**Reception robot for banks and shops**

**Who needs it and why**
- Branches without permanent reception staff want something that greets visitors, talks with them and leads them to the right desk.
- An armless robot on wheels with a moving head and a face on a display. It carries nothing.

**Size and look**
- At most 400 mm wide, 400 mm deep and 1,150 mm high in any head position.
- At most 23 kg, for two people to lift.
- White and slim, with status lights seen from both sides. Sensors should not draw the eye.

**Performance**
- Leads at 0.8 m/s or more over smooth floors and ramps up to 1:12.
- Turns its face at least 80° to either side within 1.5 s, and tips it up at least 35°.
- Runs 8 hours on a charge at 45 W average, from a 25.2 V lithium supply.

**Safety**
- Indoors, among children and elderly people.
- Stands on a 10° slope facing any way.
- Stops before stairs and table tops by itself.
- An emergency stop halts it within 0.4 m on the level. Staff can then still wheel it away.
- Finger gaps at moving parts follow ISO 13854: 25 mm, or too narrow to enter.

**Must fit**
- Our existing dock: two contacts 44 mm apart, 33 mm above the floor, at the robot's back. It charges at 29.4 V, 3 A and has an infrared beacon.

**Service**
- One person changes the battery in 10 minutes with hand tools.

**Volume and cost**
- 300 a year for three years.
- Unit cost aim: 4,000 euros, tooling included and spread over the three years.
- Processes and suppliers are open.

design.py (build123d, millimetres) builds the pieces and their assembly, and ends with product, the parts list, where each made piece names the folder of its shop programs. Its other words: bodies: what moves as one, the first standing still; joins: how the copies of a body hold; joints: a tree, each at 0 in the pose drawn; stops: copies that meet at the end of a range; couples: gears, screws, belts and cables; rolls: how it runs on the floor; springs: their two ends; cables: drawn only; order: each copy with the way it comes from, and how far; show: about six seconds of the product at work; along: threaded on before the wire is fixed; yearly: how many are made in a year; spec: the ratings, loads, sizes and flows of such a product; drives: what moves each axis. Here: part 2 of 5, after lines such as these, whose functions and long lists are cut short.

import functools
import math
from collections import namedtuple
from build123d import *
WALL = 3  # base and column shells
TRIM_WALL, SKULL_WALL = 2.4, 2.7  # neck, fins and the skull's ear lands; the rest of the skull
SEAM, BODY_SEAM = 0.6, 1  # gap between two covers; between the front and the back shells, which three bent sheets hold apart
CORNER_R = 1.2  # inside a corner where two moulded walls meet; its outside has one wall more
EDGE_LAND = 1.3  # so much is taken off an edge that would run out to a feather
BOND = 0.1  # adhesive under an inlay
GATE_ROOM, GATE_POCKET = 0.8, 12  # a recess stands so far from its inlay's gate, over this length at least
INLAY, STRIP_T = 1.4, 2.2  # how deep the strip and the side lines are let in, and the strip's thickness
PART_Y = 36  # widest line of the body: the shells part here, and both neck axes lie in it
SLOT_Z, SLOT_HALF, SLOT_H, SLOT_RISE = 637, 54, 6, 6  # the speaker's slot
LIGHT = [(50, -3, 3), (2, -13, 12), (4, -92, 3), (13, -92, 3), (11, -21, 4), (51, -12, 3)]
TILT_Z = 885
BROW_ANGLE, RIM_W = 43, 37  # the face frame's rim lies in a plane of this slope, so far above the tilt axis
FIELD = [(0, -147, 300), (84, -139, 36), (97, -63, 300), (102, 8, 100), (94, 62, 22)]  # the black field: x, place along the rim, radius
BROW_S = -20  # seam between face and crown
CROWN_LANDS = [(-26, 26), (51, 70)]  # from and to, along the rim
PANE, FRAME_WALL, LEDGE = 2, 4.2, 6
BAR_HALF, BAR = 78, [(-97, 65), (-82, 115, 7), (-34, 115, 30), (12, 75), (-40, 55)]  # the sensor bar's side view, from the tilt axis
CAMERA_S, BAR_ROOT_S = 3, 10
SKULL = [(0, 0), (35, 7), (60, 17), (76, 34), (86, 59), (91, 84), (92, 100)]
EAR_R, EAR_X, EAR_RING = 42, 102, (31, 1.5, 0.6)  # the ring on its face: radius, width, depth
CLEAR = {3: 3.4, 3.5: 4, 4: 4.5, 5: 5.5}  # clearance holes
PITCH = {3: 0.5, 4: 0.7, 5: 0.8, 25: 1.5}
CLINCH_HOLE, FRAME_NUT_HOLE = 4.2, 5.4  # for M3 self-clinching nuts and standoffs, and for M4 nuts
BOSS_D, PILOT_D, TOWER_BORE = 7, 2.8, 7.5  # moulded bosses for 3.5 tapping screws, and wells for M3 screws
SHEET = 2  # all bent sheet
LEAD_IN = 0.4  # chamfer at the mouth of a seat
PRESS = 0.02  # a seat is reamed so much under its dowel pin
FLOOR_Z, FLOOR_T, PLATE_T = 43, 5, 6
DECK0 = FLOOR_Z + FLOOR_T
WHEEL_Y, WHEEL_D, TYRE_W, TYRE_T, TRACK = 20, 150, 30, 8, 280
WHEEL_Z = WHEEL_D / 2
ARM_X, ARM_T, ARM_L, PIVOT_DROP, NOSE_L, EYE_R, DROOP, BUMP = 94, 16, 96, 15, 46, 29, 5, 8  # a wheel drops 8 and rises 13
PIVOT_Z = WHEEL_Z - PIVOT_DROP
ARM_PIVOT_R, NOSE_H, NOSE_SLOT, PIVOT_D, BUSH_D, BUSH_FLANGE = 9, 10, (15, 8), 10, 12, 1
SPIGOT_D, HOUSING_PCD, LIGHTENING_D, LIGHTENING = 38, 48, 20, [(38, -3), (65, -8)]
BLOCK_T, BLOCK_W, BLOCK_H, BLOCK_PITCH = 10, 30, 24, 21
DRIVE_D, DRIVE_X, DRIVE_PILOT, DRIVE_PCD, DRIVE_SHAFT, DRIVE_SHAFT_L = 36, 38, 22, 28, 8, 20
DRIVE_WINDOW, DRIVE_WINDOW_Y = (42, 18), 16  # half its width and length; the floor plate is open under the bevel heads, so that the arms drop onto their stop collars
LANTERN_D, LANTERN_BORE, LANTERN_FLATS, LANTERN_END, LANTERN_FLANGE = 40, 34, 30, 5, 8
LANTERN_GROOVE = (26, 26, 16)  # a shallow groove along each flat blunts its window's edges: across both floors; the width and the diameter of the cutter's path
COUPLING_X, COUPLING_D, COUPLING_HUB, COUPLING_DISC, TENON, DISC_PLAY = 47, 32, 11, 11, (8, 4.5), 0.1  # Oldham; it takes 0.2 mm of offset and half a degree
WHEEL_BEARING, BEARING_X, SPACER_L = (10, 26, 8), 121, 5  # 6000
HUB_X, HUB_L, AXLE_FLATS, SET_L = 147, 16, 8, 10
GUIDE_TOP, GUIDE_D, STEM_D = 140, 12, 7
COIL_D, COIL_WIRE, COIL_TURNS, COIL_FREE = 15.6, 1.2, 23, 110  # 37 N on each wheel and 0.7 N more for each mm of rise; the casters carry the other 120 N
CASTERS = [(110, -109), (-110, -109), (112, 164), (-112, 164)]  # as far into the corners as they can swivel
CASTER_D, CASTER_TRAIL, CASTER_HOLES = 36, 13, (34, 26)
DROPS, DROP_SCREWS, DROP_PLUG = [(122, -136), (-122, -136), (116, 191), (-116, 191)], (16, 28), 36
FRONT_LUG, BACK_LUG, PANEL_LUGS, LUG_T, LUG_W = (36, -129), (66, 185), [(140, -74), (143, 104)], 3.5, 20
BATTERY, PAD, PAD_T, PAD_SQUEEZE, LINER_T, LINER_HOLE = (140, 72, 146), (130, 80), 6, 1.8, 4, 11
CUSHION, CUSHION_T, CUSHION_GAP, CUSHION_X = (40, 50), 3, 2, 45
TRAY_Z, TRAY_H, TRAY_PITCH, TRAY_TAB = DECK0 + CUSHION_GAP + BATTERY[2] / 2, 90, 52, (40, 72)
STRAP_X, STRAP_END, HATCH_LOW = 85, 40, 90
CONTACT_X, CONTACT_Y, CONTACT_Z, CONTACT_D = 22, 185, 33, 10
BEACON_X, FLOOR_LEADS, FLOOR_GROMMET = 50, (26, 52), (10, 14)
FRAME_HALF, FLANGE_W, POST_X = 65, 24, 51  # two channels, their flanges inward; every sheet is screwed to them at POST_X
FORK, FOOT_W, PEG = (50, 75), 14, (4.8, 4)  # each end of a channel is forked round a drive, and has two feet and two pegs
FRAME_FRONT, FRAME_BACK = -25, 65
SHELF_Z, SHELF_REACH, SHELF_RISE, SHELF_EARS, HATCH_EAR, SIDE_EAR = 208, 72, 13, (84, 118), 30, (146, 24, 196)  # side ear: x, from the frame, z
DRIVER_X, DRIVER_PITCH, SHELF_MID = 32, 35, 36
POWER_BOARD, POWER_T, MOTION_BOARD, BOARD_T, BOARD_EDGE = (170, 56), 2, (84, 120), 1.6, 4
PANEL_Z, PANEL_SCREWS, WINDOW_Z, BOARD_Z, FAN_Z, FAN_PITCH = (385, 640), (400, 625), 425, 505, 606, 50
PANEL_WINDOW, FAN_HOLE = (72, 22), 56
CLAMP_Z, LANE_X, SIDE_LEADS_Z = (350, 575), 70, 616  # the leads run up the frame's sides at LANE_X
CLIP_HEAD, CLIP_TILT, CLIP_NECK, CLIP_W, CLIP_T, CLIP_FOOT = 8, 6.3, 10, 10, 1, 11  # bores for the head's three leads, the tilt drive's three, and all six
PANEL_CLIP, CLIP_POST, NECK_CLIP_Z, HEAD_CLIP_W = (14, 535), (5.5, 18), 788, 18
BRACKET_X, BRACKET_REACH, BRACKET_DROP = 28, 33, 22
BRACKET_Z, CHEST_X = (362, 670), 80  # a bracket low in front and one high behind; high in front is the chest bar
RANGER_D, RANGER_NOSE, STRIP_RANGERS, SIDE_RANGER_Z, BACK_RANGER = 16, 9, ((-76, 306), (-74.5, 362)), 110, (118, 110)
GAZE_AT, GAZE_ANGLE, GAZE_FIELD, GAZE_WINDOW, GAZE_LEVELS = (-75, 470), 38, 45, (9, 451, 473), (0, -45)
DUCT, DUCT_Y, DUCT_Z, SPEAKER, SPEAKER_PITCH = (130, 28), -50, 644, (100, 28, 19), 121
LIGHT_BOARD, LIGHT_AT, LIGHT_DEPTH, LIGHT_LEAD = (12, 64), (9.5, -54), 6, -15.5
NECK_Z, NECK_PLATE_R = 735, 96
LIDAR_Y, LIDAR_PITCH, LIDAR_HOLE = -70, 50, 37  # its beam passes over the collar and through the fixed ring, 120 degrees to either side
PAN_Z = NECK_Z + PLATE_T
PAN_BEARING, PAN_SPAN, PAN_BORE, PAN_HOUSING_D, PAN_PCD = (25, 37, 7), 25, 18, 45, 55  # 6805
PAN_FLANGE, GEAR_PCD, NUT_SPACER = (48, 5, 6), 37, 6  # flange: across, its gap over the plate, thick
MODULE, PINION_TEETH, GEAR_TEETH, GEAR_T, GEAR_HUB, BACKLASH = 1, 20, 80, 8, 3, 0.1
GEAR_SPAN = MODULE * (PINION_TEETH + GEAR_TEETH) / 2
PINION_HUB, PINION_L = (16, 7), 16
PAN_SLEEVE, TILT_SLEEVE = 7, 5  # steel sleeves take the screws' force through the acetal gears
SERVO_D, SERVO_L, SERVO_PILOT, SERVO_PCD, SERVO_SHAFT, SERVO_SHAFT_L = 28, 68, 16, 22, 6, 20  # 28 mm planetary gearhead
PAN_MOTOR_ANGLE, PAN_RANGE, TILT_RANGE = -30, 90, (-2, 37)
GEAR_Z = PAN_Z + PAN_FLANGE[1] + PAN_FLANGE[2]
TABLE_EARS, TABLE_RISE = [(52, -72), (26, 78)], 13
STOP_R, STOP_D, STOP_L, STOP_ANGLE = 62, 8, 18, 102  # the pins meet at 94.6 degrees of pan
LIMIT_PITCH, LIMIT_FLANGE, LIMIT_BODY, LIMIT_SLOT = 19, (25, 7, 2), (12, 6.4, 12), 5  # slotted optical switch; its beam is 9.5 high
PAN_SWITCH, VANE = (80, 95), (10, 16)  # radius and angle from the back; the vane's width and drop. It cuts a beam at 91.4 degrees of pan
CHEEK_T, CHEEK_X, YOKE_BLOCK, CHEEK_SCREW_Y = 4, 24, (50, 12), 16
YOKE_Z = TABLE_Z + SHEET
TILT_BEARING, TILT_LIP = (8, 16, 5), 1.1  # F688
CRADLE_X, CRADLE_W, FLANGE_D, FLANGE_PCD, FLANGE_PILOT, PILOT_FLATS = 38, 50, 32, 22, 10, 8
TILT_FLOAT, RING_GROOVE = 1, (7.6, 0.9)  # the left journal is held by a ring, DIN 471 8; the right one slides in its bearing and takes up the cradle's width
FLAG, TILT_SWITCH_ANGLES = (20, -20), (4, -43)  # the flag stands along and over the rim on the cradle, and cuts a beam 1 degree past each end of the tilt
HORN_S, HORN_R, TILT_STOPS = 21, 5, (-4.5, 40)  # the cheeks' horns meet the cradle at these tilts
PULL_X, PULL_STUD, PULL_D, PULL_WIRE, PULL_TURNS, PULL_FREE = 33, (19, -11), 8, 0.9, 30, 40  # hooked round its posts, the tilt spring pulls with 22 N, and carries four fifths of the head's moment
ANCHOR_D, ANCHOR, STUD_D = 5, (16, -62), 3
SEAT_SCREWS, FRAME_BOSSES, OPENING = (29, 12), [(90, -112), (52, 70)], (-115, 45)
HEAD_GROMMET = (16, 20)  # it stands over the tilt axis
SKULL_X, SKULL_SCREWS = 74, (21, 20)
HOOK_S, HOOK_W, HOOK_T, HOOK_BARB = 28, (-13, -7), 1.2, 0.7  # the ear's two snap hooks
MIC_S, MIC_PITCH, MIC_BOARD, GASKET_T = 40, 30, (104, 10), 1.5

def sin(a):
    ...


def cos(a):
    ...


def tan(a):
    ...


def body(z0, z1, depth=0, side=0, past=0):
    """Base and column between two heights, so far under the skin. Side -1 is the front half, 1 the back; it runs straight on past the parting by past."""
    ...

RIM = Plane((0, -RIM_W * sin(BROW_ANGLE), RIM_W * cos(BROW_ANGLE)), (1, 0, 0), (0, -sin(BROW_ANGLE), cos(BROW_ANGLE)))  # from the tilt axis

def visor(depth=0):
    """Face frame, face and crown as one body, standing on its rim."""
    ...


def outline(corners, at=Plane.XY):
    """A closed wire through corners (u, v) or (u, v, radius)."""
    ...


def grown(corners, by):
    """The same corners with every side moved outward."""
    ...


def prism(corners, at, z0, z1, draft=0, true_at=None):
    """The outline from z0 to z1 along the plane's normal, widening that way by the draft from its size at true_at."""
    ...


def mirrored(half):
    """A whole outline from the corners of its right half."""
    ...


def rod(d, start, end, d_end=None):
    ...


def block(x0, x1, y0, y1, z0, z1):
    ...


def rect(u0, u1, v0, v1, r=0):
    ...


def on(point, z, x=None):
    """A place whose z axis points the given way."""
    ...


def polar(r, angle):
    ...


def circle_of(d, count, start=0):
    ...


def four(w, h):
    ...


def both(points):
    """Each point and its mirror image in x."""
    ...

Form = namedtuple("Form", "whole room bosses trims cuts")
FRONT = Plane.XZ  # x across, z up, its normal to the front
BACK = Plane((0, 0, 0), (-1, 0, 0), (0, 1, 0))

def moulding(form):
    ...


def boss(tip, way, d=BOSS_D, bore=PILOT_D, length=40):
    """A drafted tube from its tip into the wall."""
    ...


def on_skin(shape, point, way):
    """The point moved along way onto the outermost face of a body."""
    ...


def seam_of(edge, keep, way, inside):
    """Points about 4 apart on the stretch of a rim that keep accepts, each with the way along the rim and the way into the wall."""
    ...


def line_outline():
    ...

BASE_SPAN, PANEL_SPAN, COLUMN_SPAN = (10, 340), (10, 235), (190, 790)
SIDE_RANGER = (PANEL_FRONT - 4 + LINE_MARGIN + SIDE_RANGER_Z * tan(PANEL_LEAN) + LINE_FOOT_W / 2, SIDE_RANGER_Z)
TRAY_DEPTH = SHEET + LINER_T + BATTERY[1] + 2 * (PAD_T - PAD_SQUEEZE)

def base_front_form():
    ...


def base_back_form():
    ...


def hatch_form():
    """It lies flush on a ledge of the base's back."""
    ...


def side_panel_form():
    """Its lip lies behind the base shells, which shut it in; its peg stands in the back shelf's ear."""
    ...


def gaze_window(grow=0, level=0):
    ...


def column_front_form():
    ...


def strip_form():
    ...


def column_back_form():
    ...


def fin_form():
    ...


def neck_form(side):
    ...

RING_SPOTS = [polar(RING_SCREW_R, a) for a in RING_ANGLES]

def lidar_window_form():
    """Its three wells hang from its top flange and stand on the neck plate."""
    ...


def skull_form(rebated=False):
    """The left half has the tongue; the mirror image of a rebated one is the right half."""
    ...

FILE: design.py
def field(grow=0, bow=0):
    """With bow, its edge swells by so much in the middle of chin and nape, where face window and crown are gated."""
    (_, chin, r), nape = FIELD[0], [(0, FIELD[-1][1] + bow, 5000)] if bow else []
    return prism(grown(mirrored([(0, chin - bow, r), *FIELD[1:], *nape]), grow), Plane.XY, 4, 140)


def face_frame_form():
    bosses = [boss((x, s, SHEET), (0, 0, 1), length=45) for x, s in both(FRAME_BOSSES)]
    opening = prism(grown(mirrored(FIELD), -LEDGE), Plane.XY, 12, 140, 0.6, 60) & prism(rect(-120, 120, *OPENING), Plane.XY, 11, 141, 0.6, 40)
    return Form(visor(), visor(FRAME_WALL), bosses, [], [field(0.3, GATE_ROOM - 0.3).cut(visor(PANE + BOND)), opening])


def face_window_form():
    """One unbroken pane: the display behind it draws the eyes."""
    return Form(visor() & (field() & block(-130, 130, -170, BROW_S - SEAM / 2, 0, 150)), visor(PANE), [], [], [])


def sensor_bar(wall=0):
    side = [(*tuple(RIM.to_local_coords(Vector(0, c[0], c[1])))[1:], *c[2:]) for c in BAR]
    bar = prism(grown(side, -wall), Plane.YZ, -100, 100) & prism(rect(wall - BAR_HALF, BAR_HALF - wall, -100, 100), Plane.XY, 20, 130, -3, 90)
    return bar.fillet(5 - wall, [e for e in bar.edges() if abs(e.center().X) > 60 and e.center().Z > 62])


def barred(wall=0):
    """The visor with the sensor bar. In front the bar rises gently from it; along its sides and back its root is rounded."""
    skin, bar = visor(wall), sensor_bar(wall)
    front, back = ((skin.fuse(bar) & block(-130, 130, BAR_ROOT_S + wall, s, -20, 150)).solid() for s in (-170, 100))
    roots = [e for e in back.edges() if all(shape.shell().distance_to(e @ 0.5) < 0.01 for shape in (skin, bar))]
    return front.fuse(back.fillet(CORNER_R + wall, roots))


MIC_SPOTS = both([(MIC_PITCH / 2, 0), (1.5 * MIC_PITCH, 0)])


def edge_land(line):
    """What is taken off under an edge, level across it; line: points on the edge, each with the way into the piece."""
    section = [(-0.8, -4), (3, -4), (3, EDGE_LAND), (-0.2, EDGE_LAND)]
    return Solid.make_loft([Wire.make_polygon([p + inward * d + Vector(0, 0, h) for d, h in section]) for p, inward in line])


def crown_form():
    ports = [rod(2, (x, MIC_S, 60), (x, MIC_S, 100), 2.8) for x, _ in MIC_SPOTS]
    whole, up = barred() & (field() & block(-130, 130, BROW_S + SEAM / 2, 100, 0, 150)), Vector(0, 0, 1)
    # where the skin falls steeply, beside the bar and at the rear corners, the edge stands on a land
    steep = [seam_of(outline(mirrored(FIELD)), lambda p: s * p.X > 30 and s0 < p.Y < s1, up, (0, 0, 0)) for s in (1, -1) for s0, s1 in CROWN_LANDS]
    lands = [edge_land([(on_skin(visor(PANE), p, up), inward) for p, _, inward in line]) for line in steep]
    return Form(whole, barred(PANE).fuse(*lands), [], [], [rod(9, (0, CAMERA_S, 88), (0, CAMERA_S, 120), 10), *ports])


# ================================================================ covers
@functools.cache
def make_base_front():
    return moulding(base_front_form())


@functools.cache
def make_base_back():
    return moulding(base_back_form())


@functools.cache
def make_hatch():
    return moulding(hatch_form())


@functools.cache
def make_left_panel():
    return moulding(side_panel_form())


@functools.cache
def make_column_front():
    return moulding(column_front_form())


@functools.cache
def make_column_back():
    return moulding(column_back_form())


@functools.cache
def make_left_fin():
    return moulding(fin_form())


@functools.cache
def make_neck_front():
    return moulding(neck_form(-1))


@functools.cache
def make_neck_back():
    return moulding(neck_form(1))


@functools.cache
def make_lidar_window():
    return moulding(lidar_window_form())


@functools.cache
def make_left_skull():
    return moulding(skull_form())


@functools.cache
def make_face_frame():
    return moulding(face_frame_form())


@functools.cache
def make_face_window():
    return moulding(face_window_form())


@functools.cache
def make_crown():
    return moulding(crown_form())


@functools.cache
def make_strip():
    return moulding(strip_form())


def inlay(skin, under, shape, holes=()):
    """A thin piece of the skin, flush in its recess."""
    return moulding(Form(skin & shape, under, [], [], holes))


@functools.cache
def make_left_line():
    return inlay(body(*PANEL_SPAN), body(*PANEL_SPAN, INLAY), prism(line_outline(), Plane.YZ, 125, 200), [rod(RANGER_D + 0.3, (140, *SIDE_RANGER), (190, *SIDE_RANGER))])


@functools.cache
def make_speaker_duct():
    """It is bonded round the chest's slot from inside, and the speaker's box closes it."""
    w, h = (size / 2 for size in DUCT)
    at, chest = Plane((0, DUCT_Y, DUCT_Z), (1, 0, 0), (0, -1, 0)), body(*COLUMN_SPAN, WALL + BOND, -1)
    with BuildPart() as piece:
        with BuildSketch(at):
            RectangleRounded(2 * w, 2 * h, 3)
        extrude(amount=40)
        add(chest, mode=Mode.INTERSECT)
        with BuildSketch(at.offset(2)):
            RectangleRounded(2 * SLOT_HALF + 4, 2 * h - 4, 1)
        extrude(amount=40, mode=Mode.SUBTRACT)
        with BuildSketch(at):
            SlotOverall(SPEAKER[0] - 20, 2 * h - 6)
        extrude(amount=3, mode=Mode.SUBTRACT)
        with Locations(*(at.location * Pos(x, 0) for x in (SPEAKER_PITCH / 2, -SPEAKER_PITCH / 2))):
            Hole(PILOT_D / 2, 8)
    return piece.part


GAZE = Plane((0, *GAZE_AT), (1, 0, 0), (0, -cos(GAZE_ANGLE), -sin(GAZE_ANGLE)))  # the upper floor sensor looks along its normal


@functools.cache
def make_sensor_hood():
    """It lines a floor sensor's window in the strip, and its sloping back aims the sensor."""
    (half, z0, _), (top, low) = GAZE_WINDOW, (GAZE.from_local_coords((0, v)) for v in (12, -14))
    back = prism([(top.Y, z0 - 4), (low.Y - 4, z0 - 4), (low.Y, low.Z), (top.Y, top.Z)], Plane.YZ, -half - 3, half + 3) & body(*COLUMN_SPAN, WALL + BOND, -1)
    mouth = prism(gaze_window(-0.2), FRONT, 79, 90) & body(*COLUMN_SPAN, INLAY - STRIP_T, -1)
    sight = prism(rect(-2.5, 2.5, -2.5, 2.5), GAZE, -1, 30, GAZE_FIELD / 2, 0) & prism(gaze_window(-1.2), FRONT, 60, 100)
    with BuildPart() as piece:
        add([back, mouth])
        add(sight, mode=Mode.SUBTRACT)
    return piece.part


@functools.cache
def make_left_light():
    """Light guide, on the fin's outer face; the light board is bonded to its two posts."""
    with BuildPart() as piece:
        extrude(Face(outline(LIGHT, Plane.XY.offset(0.3))), TRIM_WALL + 0.4, dir=(0, 0, -1))
        extrude(Face(outline(grown(LIGHT, 1.2), Plane.XY.offset(-TRIM_WALL))), 1.2, dir=(0, 0, -1))
        with BuildSketch(Plane.XY.offset(-TRIM_WALL)):
            with Locations(*((LIGHT_AT[0] - 1, LIGHT_AT[1] + v) for v in (29, -29))):
                Circle(2)
        extrude(amount=TRIM_WALL - LIGHT_DEPTH)
    return piece.part


def twin(left):
    """The function that makes the right-hand mate of a left-hand piece."""
    @functools.cache
    def right():
        with BuildPart() as piece:
            add(left())
            mirror(about=Plane.YZ, mode=Mode.REPLACE)
        return piece.part

    return right


make_right_panel, make_right_fin, make_right_skull = twin(make_left_panel), twin(make_left_fin), twin(lambda: moulding(skull_form(rebated=True)))
make_right_line, make_right_light = twin(make_left_line), twin(make_left_light)


@functools.cache
def make_ear():
    """It hides the skull's screws: its pegs stand in their wells, and a pin through a notch in its rim frees each hook; +y points to the rim."""
    height, wall, flat = EAR_X - SKULL[-1][0], 1.6, RIM_W - 1.5
    x, z = HOOK_S - 0.1, -TRIM_WALL
    hook = [(x - HOOK_T, height - wall), (x, height - wall), (x, z), (x + 0.3, z - 0.35), (HOOK_S + HOOK_BARB, z - 0.35), (HOOK_S + HOOK_BARB, z - 1.3),
            (x - 0.3, z - 3.6), (x - HOOK_T, z - 3.6)]
    with BuildPart() as piece:
        for inset, mode in ((0, Mode.ADD), (wall, Mode.SUBTRACT)):
            with BuildPart(mode=mode) as cup:
                Cylinder(EAR_R - inset, height - inset, align=UP)
                fillet(cup.edges().sort_by(Axis.Z)[-1], 6 - inset)
                split(bisect_by=Plane.XZ.offset(inset - flat), keep=Keep.TOP)
        with BuildSketch(Plane.XY.offset(height)):
            Circle(EAR_RING[0] + EAR_RING[1] / 2)
            Circle(EAR_RING[0] - EAR_RING[1] / 2, mode=Mode.SUBTRACT)
        extrude(amount=-EAR_RING[2], mode=Mode.SUBTRACT)
        with Locations((0, sum(HOOK_W) / 2)):
            Box(2 * EAR_R, 2.5, 2, align=UP, mode=Mode.SUBTRACT)
        with BuildSketch(Plane.XY.offset(height - wall)):
            with Locations(*both([SKULL_SCREWS])):
                Circle(TOWER_BORE / 2)
        extrude(amount=wall - height - 4)
        for s in (1, -1):
            extrude(Face(outline([(s * u, v) for u, v in hook], Plane.XZ.offset(-HOOK_W[0]))), HOOK_W[1] - HOOK_W[0], dir=(0, 1, 0))
    return piece.part


# ================================================================ ways of building
UP = (Align.CENTER, Align.CENTER, Align.MIN)


def turned(profile):
    """A piece of revolution about z, from its half section (r, z)."""
    with BuildPart() as piece:
        with BuildSketch(Plane.XZ):
            Polygon(*profile, align=None)
        revolve(axis=Axis.Z)
    return piece.part


def sleeve(bore, d, length, edge=0.3):
    return [(bore / 2, edge), (bore / 2 + edge, 0), (d / 2 - edge, 0), (d / 2, edge), (d / 2, length - edge), (d / 2 - edge, length), (bore / 2 + edge, length), (bore / 2, length - edge)]


def seat(d, depth):
    """The room of a through bore with a lead-in at each mouth, up from z = 0."""
    r = d / 2
    return turned([(0, 0), (r + LEAD_IN, 0), (r, LEAD_IN), (r, depth - LEAD_IN), (r + LEAD_IN, depth), (0, depth)])


def drill_point(d):
    return d / 2 / tan(59)


def drilled_for(d, depth):
    return depth + 3 * PITCH[d]


def blind_thread(d, depth):
    """A tapped blind hole, down from z = 0."""
    core, end = d - PITCH[d], drilled_for(d, depth)
    return turned([(0, 0), (d / 2, 0), (d / 2, -depth), (core / 2, -depth), (core / 2, -end), (0, -end - drill_point(core))])


def folded(path, t, at, start, end):
    """A strip of sheet whose middle follows the path in a plane, with bends of one thickness inside."""
    points, sides = [Vector(p) for p in path], ([], [])
    ways = [(b - a).normalized() for a, b in zip(points, points[1:])]
    for p, a, b in zip(points, [ways[0], *ways], [*ways, ways[-1]]):
        turn = a.cross(b).Z
        for hand, side in zip((1, -1), sides):
            q = p + Vector(0, 0, hand).cross(a + b) * (t / 2 / (1 + a.dot(b)))
            side.append((q.X, q.Y, (t if turn * hand > 0 else 2 * t) if abs(turn) > 1e-6 else 0))
    return prism([*sides[0], *sides[1][::-1]], at, start, end)


def sheet_piece(blanks, holes=(), windows=()):
    """Sheet metal from its flats and bent strips; holes: (plane, diameter, centres); windows: (plane, corners)."""
    cutters = [prism(corners, plane, -3, 7) for plane, corners in windows]
    with BuildPart() as piece:
        add(blanks)
        for plane, d, centres in holes:
            with Locations(*(plane.location * Pos(c) for c in centres)):
                Hole(d / 2, PLATE_T + 0.5)
        if cutters:
            add(cutters, mode=Mode.SUBTRACT)
    return piece.part


def flat(corners, t):
    return prism(corners, Plane.XY, 0, t)


def teeth(count):
    """The outline of an involute spur gear of 20 degrees, a tooth on +x."""
    pitch = MODULE * count / 2
    base, root, tip = pitch * cos(20), pitch - 1.25 * MODULE, pitch + MODULE

    def half_angle(r):
        a = math.acos(min(base / r, 1))
        return math.degrees((math.pi * MODULE / 2 - BACKLASH) / 2 / pitch + tan(20) - math.radians(20) - math.tan(a) + a)

    foot, edges = max(base, root), []
    for k in range(count):
        def spot(r, hand, k=k):
            return polar(r, 360 * k / count + hand * half_angle(r))

        for hand in (-1, 1):
            edges.append(Edge.make_three_point_arc(*(spot(r, hand) for r in (foot, (foot + tip) / 2, tip))))
            if foot > root:
                edges.append(Edge.make_line(spot(root, hand), spot(foot, hand)))
        edges += [Edge.make_three_point_arc(spot(tip, -1), spot(tip, 0), spot(tip, 1)), Edge.make_line(spot(root, 1), spot(root, -1, k + 1))]
    return Face(Wire(edges))


# ================================================================ chassis
FRAME_MID, FRAME_REACH = (FRAME_FRONT + FRAME_BACK) / 2, (FRAME_BACK - FRAME_FRONT) / 2
PEGS = both([(POST_X, FRAME_MID + s * (FRAME_REACH - SHEET / 2)) for s in (1, -1)])
FEET = both([(POST_X, FRAME_MID + s * (FORK[0] + FOOT_W) / 2) for s in (1, -1)])
PIVOT_Y, NOSE_Y, ARM_MID = WHEEL_Y - ARM_L, WHEEL_Y + NOSE_L - 1, ARM_X + ARM_T / 2  # the guide stands in the middle of the nose's arc
BLOCK_REACH = ARM_T / 2 + BUSH_FLANGE + 0.1  # from the arm's middle to a block's face
BLOCK_HOLES = both([(ARM_MID + a * (BLOCK_REACH + BLOCK_T / 2), PIVOT_Y + b * BLOCK_PITCH / 2) for a in (1, -1) for b in (1, -1)])
CASTER_SPOTS = [(x + u, y + v) for x, y in CASTERS for u, v in four(*CASTER_HOLES)]
LUG_SPOTS = both([FRONT_LUG, BACK_LUG, *PANEL_LUGS])
DROP_SPOTS = [(x - math.copysign(inboard, x), y) for x, y in DROPS for inboard in DROP_SCREWS]
CONTACT_BLOCK, CONTACT_SPOTS = (80, 10, 16), both([(34, CONTACT_Y - 5)])
FLOOR_TAPS = {4: [*CASTER_SPOTS, *LUG_SPOTS, *CONTACT_SPOTS], 3: DROP_SPOTS}
FLOOR_HOLES = {CLEAR[4]: [*BLOCK_HOLES, *FEET, *both([(ARM_MID, NOSE_Y)])], CLEAR[5]: PEGS}


def floor_outline():
    bay, reach = TRACK / 2 - TYRE_W / 2 - 3, WHEEL_D / 2 + 2
    inner, (front_x, front_y), (back_x, back_y) = ARM_X - LANTERN_FLANGE - 3, DROPS[0], DROPS[2]
    return mirrored([(front_x - 7, front_y - 5, 3), (front_x - 7, front_y + 5, 3), (130, front_y + 5, 4), (143, -103, 20), (153, WHEEL_Y - reach, 3), (bay, WHEEL_Y - reach, 4), (bay, -48, 3), (inner, -48, 4),
                     (inner, 53, 4), (bay, 53, 3), (bay, WHEEL_Y + reach, 4), (156, WHEEL_Y + reach, 3), (153, 146, 30), (133, back_y - 5, 5), (back_x - 7, back_y - 5, 3), (back_x - 7, back_y + 5, 3)])


def floor_window():
    x, reach = DRIVE_WINDOW
    return rect(-x, x, DRIVE_WINDOW_Y - reach, DRIVE_WINDOW_Y + reach, 4)


def floor_blank():
    sizes = [(FLOOR_GROMMET[1], both([FLOOR_LEADS])), *FLOOR_HOLES.items(), *FLOOR_TAPS.items()]
    return sheet_piece(flat(floor_outline(), FLOOR_T), [(Plane.XY, d, spots) for d, spots in sizes], [(Plane.XY, floor_window())])


@functools.cache
def make_floor_plate():
    """Its lower edges, round the outline and the window, which the hands that lift the robot meet, are broken."""
    with BuildPart() as plate:
        add(floor_blank())
        underside = plate.faces().sort_by(Axis.Z)[0]
        chamfer([*underside.outer_wire().edges(), *underside.inner_wires().sort_by(SortBy.LENGTH)[-1].edges()], LEAD_IN)
    return plate.part


POST_L = NECK_Z - DECK0
TRAY_LEVELS = (TRAY_Z - TRAY_PITCH / 2, TRAY_Z + TRAY_PITCH / 2)
FRONT_LEVELS, BACK_LEVELS = ((*own, SHELF_Z + SHELF_RISE, *PANEL_SCREWS, BRACKET_Z[1]) for own in (BRACKET_Z[:1], TRAY_LEVELS))


@functools.cache
def make_upright():
    """One side of the frame; its y is the height over the floor plate. Its pegs clock it in both plates, and its holes give every sheet its height."""
    t, edge, inset = SHEET, FRAME_REACH - SHEET / 2, FRAME_HALF - POST_X
    channel = folded([(-edge, FLANGE_W), (-edge, t / 2), (edge, t / 2), (edge, FLANGE_W)], t, Plane.XZ, 2 * t - POST_L, -2 * t)
    tip = [(3 * t, 2.5 * t), (0, 2.5 * t), (0, inset - PEG[0] / 2), (1 - PEG[1], inset - PEG[0] / 2), (-PEG[1], inset - PEG[0] / 2 + 1), (-PEG[1], inset + PEG[0] / 2 - 1), (1 - PEG[1], inset + PEG[0] / 2),
           (0, inset + PEG[0] / 2), (0, FLANGE_W), (3 * t, FLANGE_W)]
    blanks, holes, forks = [channel], [(Plane.XY, HEAD_GROMMET[1], [(0, SIDE_LEADS_Z - DECK0)])], []
    for end, way in ((0, 1), (POST_L, -1)):
        for s in (1, -1):
            blanks += [prism([(end + way * u, v) for u, v in tip], Plane.YZ, s * edge - t / 2, s * edge + t / 2),
                       folded([(end + way * 14, t / 2), (end + way * t / 2, t / 2), (end + way * t / 2, inset + 9)], t, Plane.YZ, *sorted((s * FORK[0] / 2, s * (FORK[0] / 2 + FOOT_W))))]
        holes.append((Plane.XZ.offset(-end), FRAME_NUT_HOLE, both([((FORK[0] + FOOT_W) / 2, inset)])))
        forks.append((Plane.XY, rect(-FORK[0] / 2, FORK[0] / 2, *sorted((end - way * 20, end + way * FORK[1])), 10)))
    holes += [(Plane.YZ.offset(s * edge), FRAME_NUT_HOLE, [(z - DECK0, inset) for z in sorted({*FRONT_LEVELS, *BACK_LEVELS})]) for s in (1, -1)]
    return sheet_piece(blanks, holes, forks)


def shelf(edge, ears, studs, more=(), more_holes=()):
    """It stands out along +y from the frame's face; its web and its ears are bent up."""
    t, top, ears = SHEET, SHELF_RISE + 10, both([(x, SHELF_RISE) for x in ears])
    blanks = [flat(mirrored([(edge[0][0], 2 * t, *edge[0][2:]), *edge[1:-1], (edge[-1][0], SHELF_REACH - 2 * t, *edge[-1][2:])]), t), *more,
              folded([(t / 2, top), (t / 2, t / 2), (10, t / 2)], t, Plane.YZ, -FRAME_HALF, FRAME_HALF)]
    blanks += [folded([(SHELF_REACH - 10, t / 2), (SHELF_REACH - t / 2, t / 2), (SHELF_REACH - t / 2, top)], t, Plane.YZ, x - 10, x + 10) for x, _ in ears]
    holes = [(BACK, CLEAR[4], both([(POST_X, SHELF_RISE)])), (BACK.offset(SHELF_REACH), CLINCH_HOLE, ears), (Plane.XY, CLINCH_HOLE, studs), *more_holes]
    return sheet_piece(blanks, holes)


def board_holes(size):
    return four(size[0] - 2 * BOARD_EDGE, size[1] - 2 * BOARD_EDGE)


DRIVER_STUDS = both([(DRIVER_X + s * DRIVER_PITCH / 2, SHELF_MID) for s in (1, -1)])
POWER_STUDS = [(x, y + SHELF_MID) for x, y in board_holes(POWER_BOARD)]


@functools.cache
def make_front_shelf():
    return shelf([(98, 0, 3), (98, 0, 3)], SHELF_EARS[:1], DRIVER_STUDS)


@functools.cache
def make_back_shelf():
    x, y, z = SIDE_EAR
    t, drop = SHEET, z - SHELF_Z
    ears = [folded([(s * (x - 10), t / 2), (s * (x - t / 2), t / 2), (s * (x - t / 2), drop - 8)], t, Plane.XZ, -y - 11, -y + 11) for s in (1, -1)]
    return shelf([(x - 2 * t, 0, 3), (x - 2 * t, 42, 5), (SHELF_EARS[1] + 14, 0, 3)], (SHELF_EARS[1], HATCH_EAR), POWER_STUDS, ears, [(Plane.YZ.offset(s * x), CLINCH_HOLE, [(y, drop)]) for s in (1, -1)])


PANEL_STUDS = [(x, y + BOARD_Z) for x, y in board_holes(MOTION_BOARD)]
FAN_SPOTS = [(x, y + FAN_Z) for x, y in four(FAN_PITCH, FAN_PITCH)]
PANEL_EARS, PANEL_SPOTS = both([(BRACKET_X, PANEL_SCREWS[0])]), both([(POST_X, z) for z in PANEL_SCREWS])
CLIP_SPOT = (PANEL_CLIP[0] - CLIP_FOOT, PANEL_CLIP[1])
WINDOW = [(u, v + WINDOW_Z, r) for u, v, r in rect(-PANEL_WINDOW[0] / 2, PANEL_WINDOW[0] / 2, -PANEL_WINDOW[1] / 2, PANEL_WINDOW[1] / 2, 8)]


@functools.cache
def make_board_panel():
    """One carries the computer, the other the motion board and the fan; its y is the height over the floor."""
    holes = [(CLEAR[4], PANEL_SPOTS), (CLINCH_HOLE, [*PANEL_STUDS, *FAN_SPOTS, *PANEL_EARS, CLIP_SPOT]), (FAN_HOLE, [(0, FAN_Z)])]
    return sheet_piece(flat(rect(-FRAME_HALF, FRAME_HALF, *PANEL_Z, 4), SHEET), [(Plane.XY, *h) for h in holes], [(Plane.XY, WINDOW)])


@functools.cache
def make_chest_bar():
    """It ties the uprights in front, and takes the column's upper screws where a driver passes the frame."""
    return sheet_piece(flat(rect(-CHEST_X - 8, CHEST_X + 8, -10, 10, 4), SHEET), [(Plane.XY, CLEAR[4], both([(POST_X, 0)])), (Plane.XY, CLEAR[3.5], both([(CHEST_X, 0)]))])


@functools.cache
def make_shell_bracket():
    t, half = SHEET, BRACKET_X + 10
    step = folded([(0, t / 2), (-10, t / 2), (-10, BRACKET_REACH - t / 2), (-BRACKET_DROP - 9, BRACKET_REACH - t / 2)], t, Plane.YZ, -half, half)
    holes = [(Plane.XY, CLEAR[4], both([(POST_X, 0)])), (Plane.XY.offset(BRACKET_REACH), CLINCH_HOLE, both([(BRACKET_X, -BRACKET_DROP)]))]
    notch = prism(rect(-16, 16, 14, 50, 3), FRONT, 5, 40)
    return sheet_piece([step.cut(notch), flat(rect(-POST_X - 10, POST_X + 10, -10 + 1.5 * t, 10, 2), t)], holes)

@functools.cache
def make_battery_tray():
    """On the frame's back; its y is the height over the floor. The pack slides in between its legs and under its tab."""
    t, half, top = SHEET, (BATTERY[0] + SHEET) / 2 + CUSHION_GAP, DECK0 + BATTERY[2] + SHEET / 2 + 2 * CUSHION_GAP
    path = [(STRAP_X + 9, TRAY_DEPTH - t / 2), (half, TRAY_DEPTH - t / 2), (half, t / 2)]
    hat = folded([*path, *((-u, v) for u, v in path[::-1])], t, Plane.XZ, -TRAY_Z - TRAY_H / 2, TRAY_H / 2 - TRAY_Z)
    tab = folded([(TRAY_Z, t / 2), (top, t / 2), (top, TRAY_TAB[1])], t, Plane.YZ, -TRAY_TAB[0] / 2, TRAY_TAB[0] / 2)
    holes = [(Plane.XY.offset(TRAY_DEPTH), d, both([(STRAP_X, z)])) for d, z in ((FRAME_NUT_HOLE, TRAY_Z), (CLINCH_HOLE, HATCH_LOW))]
    return sheet_piece([hat, tab], [(Plane.XY, CLEAR[4], both([(POST_X, z) for z in TRAY_LEVELS])), *holes])


@functools.cache
def make_battery_strap():
    """It closes the tray and squeezes the pack between two pads."""
    half = [(PAD[0] / 2 + 2, PAD[1] / 2, 4), (STRAP_X - 10, STRAP_END / 2, 4), (STRAP_X + 9, STRAP_END / 2, 4)]
    return sheet_piece(flat(mirrored([*((u, -v, r) for u, v, r in half), *half[::-1]]), SHEET), [(Plane.XY, CLEAR[4], both([(STRAP_X, 0)]))])


PAD_OUTLINE, CUSHION_OUTLINE = (rect(-w / 2, w / 2, -h / 2, h / 2, 4) for w, h in (PAD, CUSHION))


@functools.cache
def make_battery_liner():
    """The pack's forward stop: the heads of the tray's screws lie 1 under its face."""
    return sheet_piece(flat(PAD_OUTLINE, LINER_T), [(Plane.XY, LINER_HOLE, four(2 * POST_X, TRAY_PITCH))])


@functools.cache
def make_battery_pad():
    return sheet_piece(flat(PAD_OUTLINE, PAD_T))


@functools.cache
def make_battery_cushion():
    return sheet_piece(flat(CUSHION_OUTLINE, CUSHION_T))


@functools.cache
def make_contact_block():
    """It hangs under the floor plate, clear of the battery's way."""
    with BuildPart() as piece:
        Box(*CONTACT_BLOCK, align=UP)
        fillet(piece.edges().filter_by(Axis.Z), 2)
        with Locations(*(on((x, 0, CONTACT_Z - FLOOR_Z + CONTACT_BLOCK[2]), (0, 1, 0)) for x in (CONTACT_X, -CONTACT_X))):
            Hole(CLEAR[4] / 2)
        with Locations(*((x, 0, 0) for x, _ in CONTACT_SPOTS)):
            Hole(CLEAR[4] / 2)
    return piece.part


STUD_THREAD, STUD_NUT, TERMINAL_T = 18, 3.2, 0.8  # the lead's ring terminal is clamped between two nuts
CHARGE_STUD = [(0, -STUD_THREAD), (1.5, -STUD_THREAD), (2, 0.5 - STUD_THREAD), (2, 0), (CONTACT_D / 2, 0), (CONTACT_D / 2, 22), (CONTACT_D / 2 - 1, 23), (0, 23)]


@functools.cache
def make_charge_stud():
    return turned(CHARGE_STUD)


# ================================================================ wheel drive; along z of its round pieces runs the robot's x
HOUSING_SPOTS, DRIVE_SPOTS = circle_of(HOUSING_PCD, 4, 45), circle_of(DRIVE_PCD, 4, 45)
ARM_BELLY = -PIVOT_DROP - ARM_PIVOT_R
ARM_OUTLINE = [(-NOSE_L - 12, -NOSE_H / 2, 3), (-EYE_R, -NOSE_H / 2, 6.5), (-EYE_R, ARM_BELLY, 10), (ARM_L + ARM_PIVOT_R + 1, ARM_BELLY, 9), (ARM_L + ARM_PIVOT_R + 1, ARM_PIVOT_R - PIVOT_DROP, 9),
               (12, EYE_R, 30), (2 - EYE_R, EYE_R, 16), (-EYE_R - 2, NOSE_H / 2, 6.5), (-NOSE_L - 12, NOSE_H / 2, 3)]


@functools.cache
def make_swing_arm():
    """About the wheel's axis; +x points to its pivot and +y up. One bore centres the housing on one face and the lantern on the other."""
    spigot_seat, pin_seat = seat(SPIGOT_D, ARM_T), seat(PIVOT_D - PRESS, ARM_T)
    with BuildPart() as piece:
        extrude(Face(outline(ARM_OUTLINE)), ARM_T, dir=(0, 0, 1))
        add(spigot_seat, mode=Mode.SUBTRACT)
        with Locations((ARM_L, -PIVOT_DROP)):
            add(pin_seat, mode=Mode.SUBTRACT)
        with Locations(*HOUSING_SPOTS):
            Hole(CLEAR[4] / 2)
        with Locations(*LIGHTENING):
            Hole(LIGHTENING_D / 2)
        with BuildSketch(Plane.XZ):
            with Locations((-NOSE_L, ARM_T / 2)):
                SlotOverall(*NOSE_SLOT)
        extrude(amount=NOSE_H, both=True, mode=Mode.SUBTRACT)
    return piece.part


BLOCK_AXIS, BLOCK_THREAD = PIVOT_Z - DECK0, 12
BLOCK_OUTLINE = [(-BLOCK_W / 2, -BLOCK_AXIS), (BLOCK_W / 2, -BLOCK_AXIS), (BLOCK_W / 2, BLOCK_H - BLOCK_AXIS, 8), (-BLOCK_W / 2, BLOCK_H - BLOCK_AXIS, 8)]


@functools.cache
def make_pivot_block():
    bush_seat, thread = seat(BUSH_D, BLOCK_T), blind_thread(4, BLOCK_THREAD)
    with BuildPart() as piece:
        extrude(Face(outline(BLOCK_OUTLINE)), BLOCK_T, dir=(0, 0, 1))
        add(bush_seat, mode=Mode.SUBTRACT)
        with Locations(*(on((x, -BLOCK_AXIS, BLOCK_T / 2), (0, -1, 0)) for x in (BLOCK_PITCH / 2, -BLOCK_PITCH / 2))):
            add(thread, mode=Mode.SUBTRACT)
    return piece.part


ARM_FACE = ARM_X + ARM_T
BEARING_END = BEARING_X + 2 * WHEEL_BEARING[2] + SPACER_L
HOUSING_END, HOUSING_FLANGE, CLIP_GROOVE = BEARING_END + 3.5, 7, (27.2, 1.3)  # groove for DIN 472 26
WHEEL_HOUSING = [(11.5, ARM_FACE - 2), (SPIGOT_D / 2 - 0.52, ARM_FACE - 2), (SPIGOT_D / 2 - 0.02, ARM_FACE - 1.5), (SPIGOT_D / 2 - 0.02, ARM_FACE), (EYE_R - 0.3, ARM_FACE), (EYE_R, ARM_FACE + 0.3),
                 (EYE_R, ARM_FACE + HOUSING_FLANGE - 0.3), (EYE_R - 0.3, ARM_FACE + HOUSING_FLANGE), (17, ARM_FACE + HOUSING_FLANGE), (17, HOUSING_END - 0.5), (16.5, HOUSING_END),
                 (13.5, HOUSING_END), (13, HOUSING_END - 0.5), (13, BEARING_X), (11, BEARING_X), (11, ARM_FACE - 1.5)]


@functools.cache
def make_wheel_housing():
    blank = turned(WHEEL_HOUSING)
    with BuildPart() as piece:
        add(blank)
        with Locations((0, 0, BEARING_END)):
            Cylinder(CLIP_GROOVE[0] / 2, CLIP_GROOVE[1], align=UP, mode=Mode.SUBTRACT)
        with Locations(*((*spot, ARM_FACE) for spot in HOUSING_SPOTS)):
            Hole(CLEAR[4] / 2)
    return piece.part


LANTERN_NECK, COUPLING_END = ARM_X - LANTERN_FLANGE, COUPLING_X + 2 * COUPLING_HUB + COUPLING_DISC
MOTOR_LANTERN = [(DRIVE_PILOT / 2 + 0.52, DRIVE_X), (LANTERN_D / 2 - 0.5, DRIVE_X), (LANTERN_D / 2, DRIVE_X + 0.5), (LANTERN_D / 2, LANTERN_NECK), (EYE_R - 0.3, LANTERN_NECK), (EYE_R, LANTERN_NECK + 0.3),
                 (EYE_R, ARM_X - 0.3), (EYE_R - 0.3, ARM_X), (SPIGOT_D / 2 - 0.02, ARM_X), (SPIGOT_D / 2 - 0.02, ARM_X + 2.5), (SPIGOT_D / 2 - 0.52, ARM_X + 3), (LANTERN_BORE / 2 + 0.5, ARM_X + 3),
                 (LANTERN_BORE / 2, ARM_X + 2.5), (LANTERN_BORE / 2, DRIVE_X + LANTERN_END), (DRIVE_PILOT / 2 + 0.02, DRIVE_X + LANTERN_END), (DRIVE_PILOT / 2 + 0.02, DRIVE_X + 0.5)]
SET_WAYS = [Vector(0, 1, 0), Vector(-1, 0, 0)]  # each hub of the coupling has two set screws: one on its shaft's flat, one across it
KEY_X, KEY_HOLE = COUPLING_X + COUPLING_HUB / 2, 8


@functools.cache
def make_motor_lantern():
    """It carries the gearmotor on the arm, round the coupling. Its flats open two windows; a window and the key hole show both set screws of the motor's hub at once."""
    blank = turned(MOTOR_LANTERN)
    with BuildPart() as piece:
        add(blank)
        with Locations(*((0, s * (LANTERN_FLATS / 2 + 5), DRIVE_X) for s in (1, -1))):
            Box(LANTERN_D, 10, LANTERN_NECK - DRIVE_X, align=UP, mode=Mode.SUBTRACT)
        with BuildSketch(Plane.XY.offset(DRIVE_X)):
            with Locations(*((0, s * (LANTERN_GROOVE[0] + LANTERN_GROOVE[2]) / 2) for s in (1, -1))):
                SlotOverall(*LANTERN_GROOVE[1:])
        extrude(amount=LANTERN_NECK - DRIVE_X, mode=Mode.SUBTRACT)
        with Locations(*((*spot, DRIVE_X + LANTERN_END) for spot in DRIVE_SPOTS)):
            Hole(CLEAR[3] / 2, LANTERN_END)
        with Locations(*((*spot, ARM_X) for spot in HOUSING_SPOTS)):
            Hole(4 / 2, LANTERN_FLANGE)
        with Locations(on(SET_WAYS[1] * (LANTERN_D / 2) + (0, 0, KEY_X), SET_WAYS[1])):
            Hole(KEY_HOLE / 2, LANTERN_END)
    return piece.part


AXLE_START, AXLE_SHANK, AXLE_END, AXLE_THREAD = COUPLING_END - COUPLING_HUB, 14.8, HUB_X + HUB_L - 0.5, 12
STUB_FLATS = (DRIVE_SHAFT - 1, COUPLING_HUB - 1)  # across and long
AXLE = [(0, AXLE_START), (DRIVE_SHAFT / 2 - 0.5, AXLE_START), (DRIVE_SHAFT / 2, AXLE_START + 0.5), (DRIVE_SHAFT / 2, COUPLING_END), (AXLE_SHANK / 2 - 0.4, COUPLING_END), (AXLE_SHANK / 2, COUPLING_END + 0.4),
        (AXLE_SHANK / 2, BEARING_X), (WHEEL_BEARING[0] / 2, BEARING_X), (WHEEL_BEARING[0] / 2, AXLE_END - 0.5), (WHEEL_BEARING[0] / 2 - 0.5, AXLE_END), (0, AXLE_END)]


@functools.cache
def make_axle():
    blank, thread = turned(AXLE), blind_thread(4, AXLE_THREAD)
    with BuildPart() as piece:
        add(blank)
        with Locations(*((0, s * (AXLE_FLATS / 2 - 0.03 + 2), HUB_X - 1) for s in (1, -1))):
            Box(12, 4, 20, align=UP, mode=Mode.SUBTRACT)
        with Locations(*((0, s * (STUB_FLATS[0] / 2 + 2), AXLE_START) for s in (1, -1))):
            Box(12, 4, STUB_FLATS[1], align=UP, mode=Mode.SUBTRACT)
        with Locations((0, 0, AXLE_END)):
            add(thread, mode=Mode.SUBTRACT)
    return piece.part


AXLE_SPACER, RING_SPACER = sleeve(WHEEL_BEARING[0] + 0.1, AXLE_SHANK, SPACER_L), sleeve(22, WHEEL_BEARING[1] - 0.1, SPACER_L)
STOP_REACH, GUIDE_THREAD = NOSE_Y + GUIDE_D / 2 - PIVOT_Y, 14  # from the pivot to the edges that stop the nose
COLLAR_TOP, GUIDE_STOP = (round(PIVOT_Z + (PIVOT_DROP + s * NOSE_H / 2) / cos(swing) + s * (STOP_REACH * tan(swing) + 0.1), 1) for s, swing in ((-1, DROOP), (1, BUMP)))
STOP_COLLAR = sleeve(CLEAR[4], GUIDE_D, COLLAR_TOP - DECK0)
SPRING_GUIDE = [(0, COLLAR_TOP), (STEM_D / 2 - 0.3, COLLAR_TOP), (STEM_D / 2, COLLAR_TOP + 0.3), (STEM_D / 2, GUIDE_STOP), (GUIDE_D / 2, GUIDE_STOP), (GUIDE_D / 2, GUIDE_TOP),
                (8.75, GUIDE_TOP), (8.75, GUIDE_TOP + 3), (8.25, GUIDE_TOP + 3.5), (0, GUIDE_TOP + 3.5)]
COIL_L = GUIDE_TOP - WHEEL_Z - NOSE_H / 2


@functools.cache
def make_axle_spacer():
    return turned(AXLE_SPACER)


@functools.cache
def make_ring_spacer():
    return turned(RING_SPACER)


@functools.cache
def make_stop_collar():
    return turned(STOP_COLLAR)


@functools.cache
def make_spring_guide():
    blank, thread = turned(SPRING_GUIDE), blind_thread(4, GUIDE_THREAD)
    with BuildPart() as piece:
        add(blank)
        with Locations(on((0, 0, COLLAR_TOP), (0, 0, -1))):
            add(thread, mode=Mode.SUBTRACT)
    return piece.part


@functools.cache
def make_wheel_spring():
    with BuildPart() as piece:
        Cylinder(COIL_D / 2, COIL_L, align=UP)
        Hole(COIL_D / 2 - COIL_WIRE)
    return piece.part


# ================================================================ neck: the housing and the shaft about the pan axis, at their height over the floor
PAN_MOTOR = polar(GEAR_SPAN, PAN_MOTOR_ANGLE)
SERVO_SPOTS, PAN_SPOTS, GEAR_SPOTS = circle_of(SERVO_PCD, 4, 45), circle_of(PAN_PCD, 4, 15), circle_of(GEAR_PCD, 4)
PAN_MOTOR_SPOTS = [(PAN_MOTOR[0] + u, PAN_MOTOR[1] + v) for u, v in SERVO_SPOTS]
STOP_SPOTS, LIDAR_SPOTS = both([polar(STOP_R, 90 - STOP_ANGLE)]), both([(LIDAR_PITCH / 2, LIDAR_Y)])
NECK_PEGS, NECK_FEET = ([(x, y - PART_Y) for x, y in points] for points in (PEGS, FEET))
PAN_SWITCH_SPOTS = both([polar(PAN_SWITCH[0] + s * LIMIT_PITCH / 2, 90 - PAN_SWITCH[1]) for s in (1, -1)])
SWITCH_LEADS, GROMMET_D = both([(82, -24)]), 8


@functools.cache
def make_neck_plate():
    sizes = [(PAN_HOUSING_D + 0.2, [(0, 0)]), (SERVO_PILOT + 0.2, [PAN_MOTOR]), (LIDAR_HOLE, [(0, LIDAR_Y)]), (CLEAR[5], NECK_PEGS), (GROMMET_D, SWITCH_LEADS),
             (CLEAR[4], [*PAN_SPOTS, *STOP_SPOTS, *NECK_FEET]), (CLEAR[3], PAN_MOTOR_SPOTS), (3, [*PAN_SWITCH_SPOTS, *LIDAR_SPOTS, *RING_SPOTS])]
    return sheet_piece(rod(2 * NECK_PLATE_R, (0, 0, 0), (0, 0, PLATE_T)), [(Plane.XY, *size) for size in sizes])


PAN_SEAT = PAN_Z - 2 * PAN_BEARING[2] - PAN_SPAN  # the lower bearing stands here
PAN_NUT_Z, PAN_NUT = PAN_SEAT - NUT_SPACER, (38, 7)  # KM5
PAN_HOUSING = [(17.5, PAN_SEAT - 4), (22, PAN_SEAT - 4), (PAN_HOUSING_D / 2, PAN_SEAT - 3.5), (PAN_HOUSING_D / 2, NECK_Z - 8), (32.2, NECK_Z - 8), (32.5, NECK_Z - 7.7), (32.5, NECK_Z - 0.3), (32.2, NECK_Z),
               (PAN_HOUSING_D / 2, NECK_Z), (PAN_HOUSING_D / 2, PAN_Z - 0.5), (22, PAN_Z), (PAN_BEARING[1] / 2 + 0.5, PAN_Z), (PAN_BEARING[1] / 2, PAN_Z - 0.5), (PAN_BEARING[1] / 2, PAN_SEAT),
               (17, PAN_SEAT), (17, PAN_SEAT - 3.5)]
SHAFT_FOOT, SHAFT_TOP, JOURNAL, RING_FACE = PAN_NUT_Z - PAN_NUT[1] - 2, YOKE_Z + 5, PAN_BEARING[0] / 2, 14.25
PAN_SHAFT = [(PAN_BORE / 2 + 1, SHAFT_FOOT), (JOURNAL - 1, SHAFT_FOOT), (JOURNAL, SHAFT_FOOT + 1), (JOURNAL, PAN_Z), (RING_FACE, PAN_Z), (RING_FACE, PAN_Z + PAN_FLANGE[1]), (PAN_FLANGE[0] / 2, PAN_Z + PAN_FLANGE[1]),
             (PAN_FLANGE[0] / 2, GEAR_Z), (JOURNAL - 0.03, GEAR_Z), (JOURNAL - 0.03, SHAFT_TOP - 0.5), (JOURNAL - 0.53, SHAFT_TOP), (PAN_BORE / 2 + 1, SHAFT_TOP), (PAN_BORE / 2, SHAFT_TOP - 1), (PAN_BORE / 2, SHAFT_FOOT + 1)]
INNER_SLEEVE, OUTER_SLEEVE, NUT_SLEEVE = sleeve(PAN_BEARING[0] + 0.1, 2 * RING_FACE, PAN_SPAN), sleeve(33, PAN_BEARING[1] - 0.1, PAN_SPAN), sleeve(PAN_BEARING[0] + 0.1, 2 * RING_FACE, NUT_SPACER)
STOP_PIN = sleeve(4, STOP_D, STOP_L)
GEAR_TIP, PINION_TIP = MODULE * (GEAR_TEETH / 2 + 1), MODULE * (PINION_TEETH / 2 + 1)
PINION_BORE = SERVO_SHAFT + 0.02
PAN_GEAR = [(JOURNAL, LEAD_IN), (JOURNAL + LEAD_IN, 0), (GEAR_TIP, 0), (GEAR_TIP, GEAR_T), (PAN_FLANGE[0] / 2, GEAR_T), (PAN_FLANGE[0] / 2, GEAR_T + GEAR_HUB), (JOURNAL, GEAR_T + GEAR_HUB)]
TILT_GEAR = [(FLANGE_PILOT / 2, LEAD_IN), (FLANGE_PILOT / 2 + LEAD_IN, 0), (GEAR_TIP, 0), (GEAR_TIP, GEAR_T), (FLANGE_PILOT / 2, GEAR_T)]
PINION = [(PINION_BORE / 2, LEAD_IN), (PINION_BORE / 2 + LEAD_IN, 0), (PINION_HUB[0] / 2 - 0.3, 0), (PINION_HUB[0] / 2, 0.3), (PINION_HUB[0] / 2, PINION_HUB[1]), (PINION_TIP, PINION_HUB[1]),
          (PINION_TIP, PINION_L), (PINION_BORE / 2, PINION_L)]
PINION_GAP = 9  # from the motor's face to the pinion's hub
FLANGE_SPOTS = circle_of(FLANGE_PCD, 4, 45)
CHEEK_FACE = CHEEK_X + CHEEK_T
RING_X = CHEEK_FACE + TILT_LIP - TILT_BEARING[2] - 0.05  # the groove's outer flank
TILT_FLANGE = [(0, RING_X - 3), (TILT_BEARING[0] / 2 - 0.5, RING_X - 3), (TILT_BEARING[0] / 2, RING_X - 2.5), (TILT_BEARING[0] / 2, CHEEK_FACE + TILT_LIP), (5.1, CHEEK_FACE + TILT_LIP), (5.1, CHEEK_FACE + 2.5), (FLANGE_D / 2 - 0.3, CHEEK_FACE + 2.5),
               (FLANGE_D / 2 - 0.3, CRADLE_X), (FLANGE_PILOT / 2 - 0.03, CRADLE_X), (FLANGE_PILOT / 2 - 0.03, CRADLE_X + 5.5), (FLANGE_PILOT / 2 - 0.53, CRADLE_X + 6), (0, CRADLE_X + 6)]


def with_holes(profile, d, spots, count=0):
    """A turned piece with a ring of holes, and with teeth if it has a count of them."""
    blank, gear = turned(profile), teeth(count) if count else None
    with BuildPart() as piece:
        add(blank)
        if gear:
            extrude(gear, 40, both=True, mode=Mode.INTERSECT)
        with Locations(*spots):
            Hole(d / 2, 2 * TILT_Z)
    return piece.part


@functools.cache
def make_pan_housing():
    return with_holes(PAN_HOUSING, 4, PAN_SPOTS)


@functools.cache
def make_pan_shaft():
    return with_holes(PAN_SHAFT, 4, GEAR_SPOTS)


@functools.cache
def make_inner_sleeve():
    return turned(INNER_SLEEVE)


@functools.cache
def make_outer_sleeve():
    return turned(OUTER_SLEEVE)


@functools.cache
def make_nut_sleeve():
    return turned(NUT_SLEEVE)


@functools.cache
def make_stop_pin():
    return turned(STOP_PIN)


@functools.cache
def make_retainer():
    return sheet_piece(rod(67, (0, 0, 0), (0, 0, SHEET)), [(Plane.XY, 33, [(0, 0)]), (Plane.XY, CLEAR[4], PAN_SPOTS)])


@functools.cache
def make_pan_gear():
    return with_holes(PAN_GEAR, PAN_SLEEVE, GEAR_SPOTS, GEAR_TEETH)


@functools.cache
def make_tilt_gear():
    return with_holes(TILT_GEAR, TILT_SLEEVE, TILT_GEAR_SPOTS, GEAR_TEETH)


@functools.cache
def make_pinion():
    blank, gear = turned(PINION), teeth(PINION_TEETH)
    with BuildPart() as piece:
        add(blank)
        extrude(gear, 40, both=True, mode=Mode.INTERSECT)
        with Locations(on((PINION_HUB[0] / 2, 0, PINION_HUB[1] / 2), (1, 0, 0))):
            Hole(4 / 2, PINION_HUB[0] / 2)
    return piece.part


@functools.cache
def make_tilt_flange():
    """The flats on its pilot turn it to the cradle's holes."""
    blank = with_holes(TILT_FLANGE, 3, FLANGE_SPOTS)
    with BuildPart() as piece:
        add(blank)
        with Locations(*((0, s * (PILOT_FLATS / 2 + 2), CRADLE_X) for s in (1, -1))):
            Box(FLANGE_PILOT, 4, 10, align=UP, mode=Mode.SUBTRACT)
        with BuildSketch(Plane.XY.offset(RING_X)):
            Circle(TILT_BEARING[0])
            Circle(RING_GROOVE[0] / 2, mode=Mode.SUBTRACT)
        extrude(amount=-RING_GROOVE[1], mode=Mode.SUBTRACT)
    return piece.part


@functools.cache
def make_turntable():
    t, (front, back) = SHEET, TABLE_EARS
    blanks = [flat(mirrored([(front[0] + 9, front[1] + 2 * t), (front[0] + 9, -44, 10), (back[0] + 9, 10, 20), (back[0] + 9, back[1] - 2 * t)]), t),
              folded([(back[1] - 10, t / 2), (PAN_SWITCH[0], t / 2), (PAN_SWITCH[0], -VANE[1])], t, Plane.YZ, -VANE[0] / 2, VANE[0] / 2)]
    holes = [(Plane.XY, PAN_BEARING[0] + 0.2, [(0, 0)]), (Plane.XY, CLEAR[4], [*GEAR_SPOTS, (0, STOP_R)])]
    for x, y in TABLE_EARS:
        way = math.copysign(1, y)
        blanks += [folded([(y - way * 10, t / 2), (y - way * t / 2, t / 2), (y - way * t / 2, TABLE_RISE + 8)], t, Plane.YZ, s * x - 9, s * x + 9) for s in (1, -1)]
        holes.append((BACK.offset(y), CLINCH_HOLE, both([(x, TABLE_RISE)])))
    return sheet_piece(blanks, holes)


CHEEK_THREAD = 9


@functools.cache
def make_yoke_block():
    pilot, thread = seat(2 * JOURNAL, YOKE_BLOCK[1]), blind_thread(4, CHEEK_THREAD)
    with BuildPart() as piece:
        Box(2 * CHEEK_X, *YOKE_BLOCK, align=UP)
        add(pilot, mode=Mode.SUBTRACT)
        with Locations(*GEAR_SPOTS):
            Hole(CLEAR[4] / 2)
        with Locations(*(on((x, y, YOKE_BLOCK[1] / 2), (x, 0, 0)) for x, y in four(2 * CHEEK_X, 2 * CHEEK_SCREW_Y))):
            add(thread, mode=Mode.SUBTRACT)
    return piece.part


CHEEK_FOOT = YOKE_Z - TILT_Z
CHEEK_SPOTS = both([(CHEEK_SCREW_Y, CHEEK_FOOT + YOKE_BLOCK[1] / 2)])
TILT_MOTOR_SPOTS = [(u, v - GEAR_SPAN) for u, v in SERVO_SPOTS]
FLAG_R = math.hypot(*FLAG)
TILT_SWITCH_SPOTS = [polar(FLAG_R + s * LIMIT_PITCH / 2, a) for a in TILT_SWITCH_ANGLES for s in (1, -1)]
HORNS = [Vector(s * HORN_S, RIM_W - 2 * SHEET - HORN_R).rotate(Axis.Z, BROW_ANGLE - tilt) for s, tilt in zip((1, -1), TILT_STOPS[::-1])]
TILT_SEAT, ANCHOR_SEAT = TILT_BEARING[1] - 0.01, ANCHOR_D - PRESS
POST_SPOT = (-CLIP_FOOT, NECK_CLIP_Z - TILT_Z)


def cheek(own, windows=(), seats=()):
    """About the tilt axis; x is the robot's y. Its edge lies HORN_R outside these corners."""
    half = YOKE_BLOCK[0] / 2 - HORN_R
    stem = [(half, CHEEK_FOOT + HORN_R, 0), (half, CHEEK_FOOT + 16, 5), (17, CHEEK_FOOT + 32, 15), (17, -40, 13)]
    edge = grown([*stem, (33, -28, 3), (41, 8, 3), *((horn.X, horn.Y, 0) for horn in HORNS), *((-u, v, r) for u, v, r in [*stem[:-1], (17, -30, 13)][::-1])], HORN_R)
    blank = flat(edge, CHEEK_T).cut(seat(TILT_SEAT, CHEEK_T), *seats)
    return sheet_piece(blank, [(Plane.XY, *size) for size in [(CLEAR[4], CHEEK_SPOTS), *own]], windows)


@functools.cache
def make_motor_cheek():
    return cheek([(SERVO_PILOT + 0.2, [(0, -GEAR_SPAN)]), (CLEAR[3], [*TILT_MOTOR_SPOTS, POST_SPOT])], seats=[Pos(ANCHOR) * seat(ANCHOR_SEAT, CHEEK_T)])


@functools.cache
def make_switch_cheek():
    u, v = (size / 2 + 0.4 for size in LIMIT_BODY[:2])
    windows = [(Plane.XY.rotated((0, 0, a)), rect(FLAG_R - u, FLAG_R + u, -v, v, 0.5)) for a in TILT_SWITCH_ANGLES]
    return cheek([(SERVO_D + 1.5, [(0, -GEAR_SPAN)]), (3, TILT_SWITCH_SPOTS)], windows)


PULL_WAY = Vector(PULL_STUD).rotate(Axis.Z, BROW_ANGLE) - Vector(ANCHOR)  # from the anchor pin to the cradle's stud
PULL_L = round(PULL_WAY.length - (ANCHOR_D + STUD_D) / 2, 1)


@functools.cache
def make_tilt_spring():
    """It is hooked on last, with the head tipped back."""
    with BuildPart() as piece:
        Cylinder(PULL_D / 2, PULL_L, align=UP)
        Hole(PULL_D / 2 - PULL_WIRE)
    return piece.part
